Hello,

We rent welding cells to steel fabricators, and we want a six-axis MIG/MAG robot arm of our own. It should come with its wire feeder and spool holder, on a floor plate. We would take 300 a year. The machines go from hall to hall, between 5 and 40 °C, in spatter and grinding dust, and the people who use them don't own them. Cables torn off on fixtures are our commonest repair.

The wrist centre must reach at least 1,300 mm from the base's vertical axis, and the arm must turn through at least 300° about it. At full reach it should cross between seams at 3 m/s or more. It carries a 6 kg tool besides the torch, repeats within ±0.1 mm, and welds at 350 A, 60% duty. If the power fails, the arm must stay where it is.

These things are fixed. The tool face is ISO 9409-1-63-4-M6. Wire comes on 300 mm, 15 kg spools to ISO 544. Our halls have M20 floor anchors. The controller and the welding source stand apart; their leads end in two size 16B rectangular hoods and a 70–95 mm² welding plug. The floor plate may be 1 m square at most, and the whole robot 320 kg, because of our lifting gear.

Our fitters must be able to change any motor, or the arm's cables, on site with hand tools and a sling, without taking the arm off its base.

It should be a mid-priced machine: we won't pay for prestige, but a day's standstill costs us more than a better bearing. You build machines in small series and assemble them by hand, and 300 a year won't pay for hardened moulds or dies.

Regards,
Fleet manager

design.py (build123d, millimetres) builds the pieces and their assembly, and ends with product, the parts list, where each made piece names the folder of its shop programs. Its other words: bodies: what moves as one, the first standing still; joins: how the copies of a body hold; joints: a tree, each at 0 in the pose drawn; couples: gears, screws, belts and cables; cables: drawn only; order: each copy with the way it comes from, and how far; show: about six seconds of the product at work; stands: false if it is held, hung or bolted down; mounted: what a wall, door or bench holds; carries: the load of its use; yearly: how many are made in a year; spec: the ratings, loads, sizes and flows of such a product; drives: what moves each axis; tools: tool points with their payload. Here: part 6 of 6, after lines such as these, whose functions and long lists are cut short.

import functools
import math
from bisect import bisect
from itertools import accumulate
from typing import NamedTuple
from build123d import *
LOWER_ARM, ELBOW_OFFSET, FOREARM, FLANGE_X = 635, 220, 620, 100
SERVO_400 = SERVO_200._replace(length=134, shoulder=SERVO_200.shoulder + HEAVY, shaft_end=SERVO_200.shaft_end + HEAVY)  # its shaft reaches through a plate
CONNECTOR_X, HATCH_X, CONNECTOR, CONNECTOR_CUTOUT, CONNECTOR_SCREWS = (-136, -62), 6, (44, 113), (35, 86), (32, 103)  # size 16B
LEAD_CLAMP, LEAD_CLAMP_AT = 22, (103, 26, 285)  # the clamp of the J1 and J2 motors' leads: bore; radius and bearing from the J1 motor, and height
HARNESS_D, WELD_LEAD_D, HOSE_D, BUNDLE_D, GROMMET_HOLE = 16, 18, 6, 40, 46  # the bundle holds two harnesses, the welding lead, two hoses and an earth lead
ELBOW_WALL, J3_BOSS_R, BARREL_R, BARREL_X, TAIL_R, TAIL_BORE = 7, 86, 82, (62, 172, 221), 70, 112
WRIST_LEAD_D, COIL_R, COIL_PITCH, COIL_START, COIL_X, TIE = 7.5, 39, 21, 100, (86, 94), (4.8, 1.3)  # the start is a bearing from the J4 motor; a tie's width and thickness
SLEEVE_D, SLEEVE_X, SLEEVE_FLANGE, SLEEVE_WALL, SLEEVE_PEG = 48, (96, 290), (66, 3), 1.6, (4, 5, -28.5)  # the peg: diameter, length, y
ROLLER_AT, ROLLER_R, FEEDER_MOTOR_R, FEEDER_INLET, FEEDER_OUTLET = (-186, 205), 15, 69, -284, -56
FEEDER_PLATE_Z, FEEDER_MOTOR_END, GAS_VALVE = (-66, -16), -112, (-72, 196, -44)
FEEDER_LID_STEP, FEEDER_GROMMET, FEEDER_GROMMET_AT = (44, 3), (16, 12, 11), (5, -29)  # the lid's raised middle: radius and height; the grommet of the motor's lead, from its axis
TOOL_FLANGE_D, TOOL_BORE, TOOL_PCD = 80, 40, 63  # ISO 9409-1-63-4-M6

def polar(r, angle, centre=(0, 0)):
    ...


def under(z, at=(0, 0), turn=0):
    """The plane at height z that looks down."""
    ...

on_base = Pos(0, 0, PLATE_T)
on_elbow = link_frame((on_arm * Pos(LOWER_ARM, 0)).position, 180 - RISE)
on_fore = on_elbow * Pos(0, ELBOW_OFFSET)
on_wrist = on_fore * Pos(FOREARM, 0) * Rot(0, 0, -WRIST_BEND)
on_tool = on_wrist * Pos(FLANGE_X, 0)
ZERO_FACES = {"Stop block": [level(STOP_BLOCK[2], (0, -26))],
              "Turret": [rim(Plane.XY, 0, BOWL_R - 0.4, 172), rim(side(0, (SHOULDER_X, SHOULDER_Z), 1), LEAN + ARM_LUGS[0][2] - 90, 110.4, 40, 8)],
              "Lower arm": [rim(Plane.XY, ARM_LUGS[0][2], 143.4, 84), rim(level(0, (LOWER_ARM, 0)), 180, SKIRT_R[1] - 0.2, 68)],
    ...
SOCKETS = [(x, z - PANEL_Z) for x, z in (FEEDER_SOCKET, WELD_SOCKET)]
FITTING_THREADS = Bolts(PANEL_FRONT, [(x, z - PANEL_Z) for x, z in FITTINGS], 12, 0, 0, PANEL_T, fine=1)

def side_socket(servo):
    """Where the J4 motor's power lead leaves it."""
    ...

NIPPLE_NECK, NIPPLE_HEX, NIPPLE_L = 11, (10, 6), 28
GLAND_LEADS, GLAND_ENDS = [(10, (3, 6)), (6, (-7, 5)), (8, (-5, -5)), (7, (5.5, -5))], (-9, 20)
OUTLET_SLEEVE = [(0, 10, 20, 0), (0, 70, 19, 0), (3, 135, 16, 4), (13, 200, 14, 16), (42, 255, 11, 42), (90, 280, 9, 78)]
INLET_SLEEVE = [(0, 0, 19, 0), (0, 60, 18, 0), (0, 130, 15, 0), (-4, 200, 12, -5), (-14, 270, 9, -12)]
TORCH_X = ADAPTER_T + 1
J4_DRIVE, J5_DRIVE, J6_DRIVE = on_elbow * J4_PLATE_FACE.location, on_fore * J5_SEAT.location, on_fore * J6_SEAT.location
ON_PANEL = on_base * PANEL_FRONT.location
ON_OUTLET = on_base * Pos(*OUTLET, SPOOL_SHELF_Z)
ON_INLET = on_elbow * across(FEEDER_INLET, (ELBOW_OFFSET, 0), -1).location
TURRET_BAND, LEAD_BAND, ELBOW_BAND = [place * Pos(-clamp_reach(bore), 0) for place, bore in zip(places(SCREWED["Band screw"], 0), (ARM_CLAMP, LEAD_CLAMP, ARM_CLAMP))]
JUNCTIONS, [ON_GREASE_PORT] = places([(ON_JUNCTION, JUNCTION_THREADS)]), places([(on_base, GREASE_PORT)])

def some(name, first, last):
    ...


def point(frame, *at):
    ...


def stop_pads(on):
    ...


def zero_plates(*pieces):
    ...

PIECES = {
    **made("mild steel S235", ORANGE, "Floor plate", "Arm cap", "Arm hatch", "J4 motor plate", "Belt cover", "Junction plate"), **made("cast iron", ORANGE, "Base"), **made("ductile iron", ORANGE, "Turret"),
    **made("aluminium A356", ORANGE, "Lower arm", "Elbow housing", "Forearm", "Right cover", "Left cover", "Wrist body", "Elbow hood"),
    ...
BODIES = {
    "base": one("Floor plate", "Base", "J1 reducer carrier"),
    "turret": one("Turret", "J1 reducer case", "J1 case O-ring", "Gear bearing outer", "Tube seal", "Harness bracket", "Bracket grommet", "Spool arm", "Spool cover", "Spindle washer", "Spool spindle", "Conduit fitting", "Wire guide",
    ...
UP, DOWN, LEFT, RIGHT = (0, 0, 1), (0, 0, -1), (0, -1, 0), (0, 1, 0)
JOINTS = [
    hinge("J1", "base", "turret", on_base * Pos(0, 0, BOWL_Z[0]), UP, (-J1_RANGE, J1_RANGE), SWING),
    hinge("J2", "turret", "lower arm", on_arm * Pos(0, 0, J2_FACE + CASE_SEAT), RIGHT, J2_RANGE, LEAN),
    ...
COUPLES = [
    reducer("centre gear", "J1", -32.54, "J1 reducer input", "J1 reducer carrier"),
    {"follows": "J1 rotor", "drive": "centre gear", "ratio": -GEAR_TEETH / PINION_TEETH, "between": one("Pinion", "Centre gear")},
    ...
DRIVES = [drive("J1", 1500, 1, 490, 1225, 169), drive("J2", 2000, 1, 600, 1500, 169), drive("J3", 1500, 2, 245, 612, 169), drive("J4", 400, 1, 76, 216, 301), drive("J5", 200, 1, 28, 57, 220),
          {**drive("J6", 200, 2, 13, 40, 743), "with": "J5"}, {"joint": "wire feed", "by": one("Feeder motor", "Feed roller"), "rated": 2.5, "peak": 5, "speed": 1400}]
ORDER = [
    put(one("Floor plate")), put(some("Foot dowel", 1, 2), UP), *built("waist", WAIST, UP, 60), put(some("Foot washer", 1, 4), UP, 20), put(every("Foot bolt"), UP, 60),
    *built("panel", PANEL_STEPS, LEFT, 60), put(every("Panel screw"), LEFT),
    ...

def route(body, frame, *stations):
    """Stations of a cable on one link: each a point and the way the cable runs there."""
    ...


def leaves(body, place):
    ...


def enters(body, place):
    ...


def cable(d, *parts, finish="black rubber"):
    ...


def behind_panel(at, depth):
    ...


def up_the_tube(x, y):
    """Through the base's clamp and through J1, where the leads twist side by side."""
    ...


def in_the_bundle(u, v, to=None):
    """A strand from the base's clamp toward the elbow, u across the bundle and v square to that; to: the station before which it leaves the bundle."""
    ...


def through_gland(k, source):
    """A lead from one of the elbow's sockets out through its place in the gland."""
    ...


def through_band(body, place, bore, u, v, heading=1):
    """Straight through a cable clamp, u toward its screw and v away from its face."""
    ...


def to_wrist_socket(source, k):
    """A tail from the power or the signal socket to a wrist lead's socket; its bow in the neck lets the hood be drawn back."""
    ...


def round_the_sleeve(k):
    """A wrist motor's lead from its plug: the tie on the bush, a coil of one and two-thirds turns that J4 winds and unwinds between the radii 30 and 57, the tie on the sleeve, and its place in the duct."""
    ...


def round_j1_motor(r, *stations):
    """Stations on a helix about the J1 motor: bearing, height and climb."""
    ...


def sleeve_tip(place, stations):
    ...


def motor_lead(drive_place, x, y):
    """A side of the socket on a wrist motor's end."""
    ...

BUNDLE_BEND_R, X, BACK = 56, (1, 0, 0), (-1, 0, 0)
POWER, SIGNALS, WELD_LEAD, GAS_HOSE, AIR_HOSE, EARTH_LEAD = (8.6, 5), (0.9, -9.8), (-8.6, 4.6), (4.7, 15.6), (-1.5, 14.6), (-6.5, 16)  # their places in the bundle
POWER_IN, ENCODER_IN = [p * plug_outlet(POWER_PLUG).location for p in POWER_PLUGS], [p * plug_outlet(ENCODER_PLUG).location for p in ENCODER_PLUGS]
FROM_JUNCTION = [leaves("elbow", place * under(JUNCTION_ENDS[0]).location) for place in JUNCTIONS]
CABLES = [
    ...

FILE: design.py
    cable(11, behind_panel((CONNECTOR_X[0], 28), 22), route("base", on_base, ((-30, -246, 92), (0.9, 0.4, -0.2)), ((20, -200, 52), (0, 0.8, -0.6))), up_the_tube(14.2, -7.5),
          route("turret", on_base, ((44, -20, 268), (1, -0.65, 0.95))), through_band("turret", LEAD_BAND, LEAD_CLAMP, 5.5, 0), route("turret", on_base, ((67, -131, 271), (-0.65, -1, 0.1))),
          round_j1_motor(88, (-70, 287, 0.2), (-135, 302, 0.4)), enters("turret", POWER_IN[1])),
    cable(6, behind_panel((CONNECTOR_X[1], 14), 22), route("base", on_base, ((-4, -208, 72), (0.4, 0.8, -0.4))), up_the_tube(10, -16.1),
          route("turret", on_base, ((25, -19, 259), (0.6, -0.1, 1))), through_band("turret", LEAD_BAND, LEAD_CLAMP, 0, 7), route("turret", on_base, ((69, -98, 275), (-0.15, -1, -0.45)), ((58, -141, 263), (-0.35, -1, 0))),
          round_j1_motor(99, (-62, 288, 0.45), (-118, 322, 0.5)), enters("turret", ENCODER_IN[1])),
    # J3, J4 and the feeder
    cable(GLAND_LEADS[0][0], through_gland(0, 0), route("elbow", on_elbow, ((124, 34, -100), (-0.15, -1, 0)), ((72, -66, -100), (-0.75, -0.65, 0)), ((-20, -92, -100), (-1, 0.2, 0)), ((-96, 20, -92), (0, 1, 0.1))), enters("elbow", POWER_IN[2])),
    cable(GLAND_LEADS[1][0], through_gland(1, 1), route("elbow", on_elbow, ((112, 36, -108), (-0.15, -1, -0.2)), ((68, -62, -112), (-0.75, -0.65, 0)), ((-20, -88, -114), (-1, 0.2, -0.1)), ((-84, 16, -132), (0, 1, -0.2))), enters("elbow", ENCODER_IN[2])),
    cable(GLAND_LEADS[3][0], through_gland(3, 0), route("elbow", on_elbow, ((116, 126, -108), (-0.4, 1, -0.2))), enters("elbow", J4_DRIVE * side_socket(SERVO_400).offset(8).location)),
    cable(5.5, FROM_JUNCTION[1], route("elbow", on_elbow, ((90, 172, 8), (-0.1, 0.85, -0.5)), ((84, 202, -10), (-0.3, 0.9, -0.35)), ((64, ELBOW_OFFSET - 2, -17), BACK), ((44, ELBOW_OFFSET - 1, -17), BACK), ((-8, 234, -84), (-0.15, 0, -1))),
          enters("elbow", J4_DRIVE * under(-SERVO_400.length - 8).location)),
    cable(GLAND_LEADS[2][0], through_gland(2, 1), route("elbow", on_elbow, ((86, 106, -96), (-0.85, 0.5, 0)), ((-70, 166, -114), (-1, 0.2, -0.1))),
          route("elbow", on_elbow * Pos(*ROLLER_AT) * Pos(*FEEDER_GROMMET_AT), ((FEEDER_GROMMET[0] / 2, 0, FEEDER_MOTOR_END - FEEDER_GROMMET[2] / 2), BACK))),
    cable(4, route("elbow", on_elbow, ((*polar(FEEDER_MOTOR_R - 5, 40, ROLLER_AT), -100), (0.77, 0.64, -0.15)), ((-112, 268, -94), X), ((-92, 268, -94), X), ((GAS_VALVE[0], GAS_VALVE[1] + 15, -76), LEFT))),
    cable(11, route("elbow", on_elbow, ((-112, 268, -94), X), ((-92, 268, -94), X)), finish="black plastic"),  # the valve's inline plug
    # J5 and J6: a power tail and an encoder tail to each socket on the hood's bush, and from its plug one lead through J4
    *[cable(d, to_wrist_socket(source, k)) for source, d in enumerate((5, 4.5)) for k in (0, 1)],
    cable(WRIST_LEAD_D, round_the_sleeve(0), route("forearm", on_fore, ((339, 39, 42), (1, 0, 0.25))), enters("forearm", motor_lead(J5_DRIVE, 0, 11))),
    cable(WRIST_LEAD_D, round_the_sleeve(1), route("forearm", on_fore, ((317, 42, -23), (0.5, 0.25, -0.85)), ((320, 61, -45), (-0.25, 0.92, -0.25))), enters("forearm", motor_lead(J6_DRIVE, 7, 0))),
    # Welding current, gas and air to the feeder: from the elbow's clamp they drop outside the lower arm's sweep, and run back under it
    cable(WELD_LEAD_D, behind_panel(SOCKETS[1], 20), route("base", on_base, ((4, -220, 14), (-0.5, 1, -0.1))), in_the_bundle(*WELD_LEAD),
          route("elbow", on_elbow, ((64, 155, 101), (-0.85, 0.65, -1)), ((-6, 194, 78), (-1, 0.45, 0.1))), enters("elbow", on_elbow * Pos(GAS_VALVE[0], ELBOW_OFFSET, 20))),
    cable(HOSE_D, behind_panel(FITTING_THREADS.spots[0], 14), route("base", on_base, ((66, -240, 56), (-0.6, 0.7, -0.6))), in_the_bundle(*GAS_HOSE),
          route("elbow", on_elbow, ((70, 127, 122), (-0.2, 0.25, -1)), ((31, 140, 67), (-1, 0.15, -0.65)), ((-66, 142, 0), (-0.2, 0, -1)), ((GAS_VALVE[0], GAS_VALVE[1] - 25, GAS_VALVE[2]), RIGHT)), finish="blue plastic"),
    cable(HOSE_D, behind_panel(FITTING_THREADS.spots[1], 14), route("base", on_base, ((80, -236, 64), (-0.7, 0.6, -0.6))), in_the_bundle(*AIR_HOSE),
          route("elbow", on_elbow, ((68, 135, 119), (-0.3, 0.25, -1)), ((33, 146, 65), (-1, 0.15, -0.75)), ((-56, 160, 24), (-0.6, 0.3, -0.7)), ((GAS_VALVE[0], ELBOW_OFFSET - 20, 0), RIGHT)), finish="blue plastic"),
    # The grease hose of J1
    cable(10, leaves("base", ON_GREASE_PORT * Pos(0, 0, NIPPLE_L)), route("base", on_base, ((52, -40, 16), (0.2, -1, 0)), ((88, -215, 16), (0.3, -1, 0))),
          enters("base", ON_PANEL * under(-14, FITTING_THREADS.spots[2]).location), finish="white plastic"),
    # The torch cable bows in the open fork: from the sleeve to the torch it is 482 long, and needs 466 with J5 at its end. Over the whole range it bends on no less than 3 diameters
    cable(26, route("elbow", on_elbow, ((FEEDER_OUTLET, ELBOW_OFFSET, 0), X), ((BARREL_X[0] - 30, ELBOW_OFFSET, 0), X)),
          route("forearm", on_fore, *[((x, y, 0), (*polar(1, a), 0)) for x, y, a in ((SLEEVE_X[0], -2, 0), (SLEEVE_X[1], -2, 0), (380, 5, 12), (436, 25, 25), (522, 54, 3))]),
          route("wrist", on_wrist, *[((x, y, 0), (*polar(1, a), 0)) for x, y, a in ((2, 1, 12), (63, 4, -4))]), route("flange", on_tool, ((TORCH_X, 0, 0), X))),
    # The conduit hangs free: 2.0 m with its sleeves, for 1.65 m at the most between its ends. Its loop is listed with the turret
    cable(15, leaves("turret", sleeve_tip(ON_OUTLET, OUTLET_SLEEVE)),
          route("turret", Location(), ((810, -225, 718), (0.9, 0.1, -0.43)), ((1008, -200, 568), (0.66, 0.1, -0.75)), ((1134, -170, 342), (0.15, 0.15, -1)), ((1085, -130, 238), (-1, 0.4, 0)), ((988, -90, 329), (-0.58, 0.25, 0.8)),
                ((902, -50, 504), (-0.44, 0.2, 0.88))), enters("elbow", sleeve_tip(ON_INLET, INLET_SLEEVE))),
]

product = {
    "name": "Six-axis MIG/MAG welding robot",
    "yearly": 300,
    "pieces": PIECES,
    "bodies": BODIES,
    "joins": [*[[part, seat, "press"] for part, seat in (
        ("Standoff-1", "Battery hatch-1"), ("Standoff-2", "Battery hatch-1"), ("Foot dowel-1", "Floor plate-1"), ("Foot dowel-2", "Floor plate-1"), ("Tube seal-1", "Turret-1"), ("Tube collar-1", "Cable tube-1"),
        ("Gear bearing inner-1", "Centre gear-1"), ("Fork bearing inner-1", "Bevel pinion-1"), ("Flange bearing inner-1", "Tool flange-1"), ("Flange bearing outer-1", "Wrist body-1"),
        ("Wrist seal-1", "Wrist body-1"), ("Sealing cap-1", "Wrist body-1"), ("Flange seal-1", "Bearing cap-1"),
        ("Dowel-1", "J1 reducer carrier-1"), ("Dowel-2", "J2 reducer carrier-1"), ("Dowel-3", "J3 reducer carrier-1"), ("Dowel-4", "Tool flange-1"),
        ("Small dowel-1", "J4 flexspline-1"), ("Small dowel-2", "Torch adapter-1"), ("Small dowel-3", "Torch adapter-1"), ("Torch pin-1", "Torch holder-1"),
        ("Inlet sleeve-1", "Feeder frame-1"), ("Conduit sleeve-1", "Conduit fitting-1"), ("Wire guide-1", "Conduit fitting-1"), ("Wire funnel-1", "Wire guide-1"))],
        *[[copy, "Hood bush-1", "snap"] for copy in some("Wrist lead socket", 1, 2)], ["Coil tie-1", "Hood bush-1", "tie"], ["Sleeve tie-1", "Guide sleeve-1", "tie"],
        ["Shank sleeve-1", "Torch clamp-1", "clamp"], *[[copy, f"{piece}-1", "glue"] for piece in ZERO_FACES for copy in stop_pads(piece) + zero_plates(piece)]],
    "joints": JOINTS,
    "couples": COUPLES,
    "drives": DRIVES,
    "tools": [{"on": "Tool flange-1", "at": point(on_tool, 0, 0), "payload_kg": 6}],
    "cables": CABLES,
    "order": ORDER,
    "show": [{"move": {"J1": -70, "J2": -52, "J3": -12, "J5": 10}, "seconds": 1.6}, {"move": {"J1": -62, "J2": -72, "J3": -4, "J4": -25, "J5": 22, "J6": -100}, "seconds": 1},
             {"move": {"J1": -118, "J2": -72, "J3": -4, "J4": 25, "J5": 22, "J6": 110, "wire feed": 1440, "spool": 150}, "seconds": 2.6, "steady": True},
             {"move": {"J1": 0, "J2": 0, "J3": 0, "J4": 0, "J5": 0, "J6": 0}, "seconds": 1.8}],
    "carries": [{"on": ["Spool hub-1"], "newtons": 150}, {"on": ["Tool flange-1"], "newtons": 60}, {"on": ["Feeder bracket-1"], "newtons": 100}],
    "stands": False,
    "mounted": ["Floor plate-1"],
    "spec": {"grams": 170000 + 96000 + 7000 + 15000, "mates": [["Tool flange-1", f"PCD {TOOL_PCD}"]]},
}
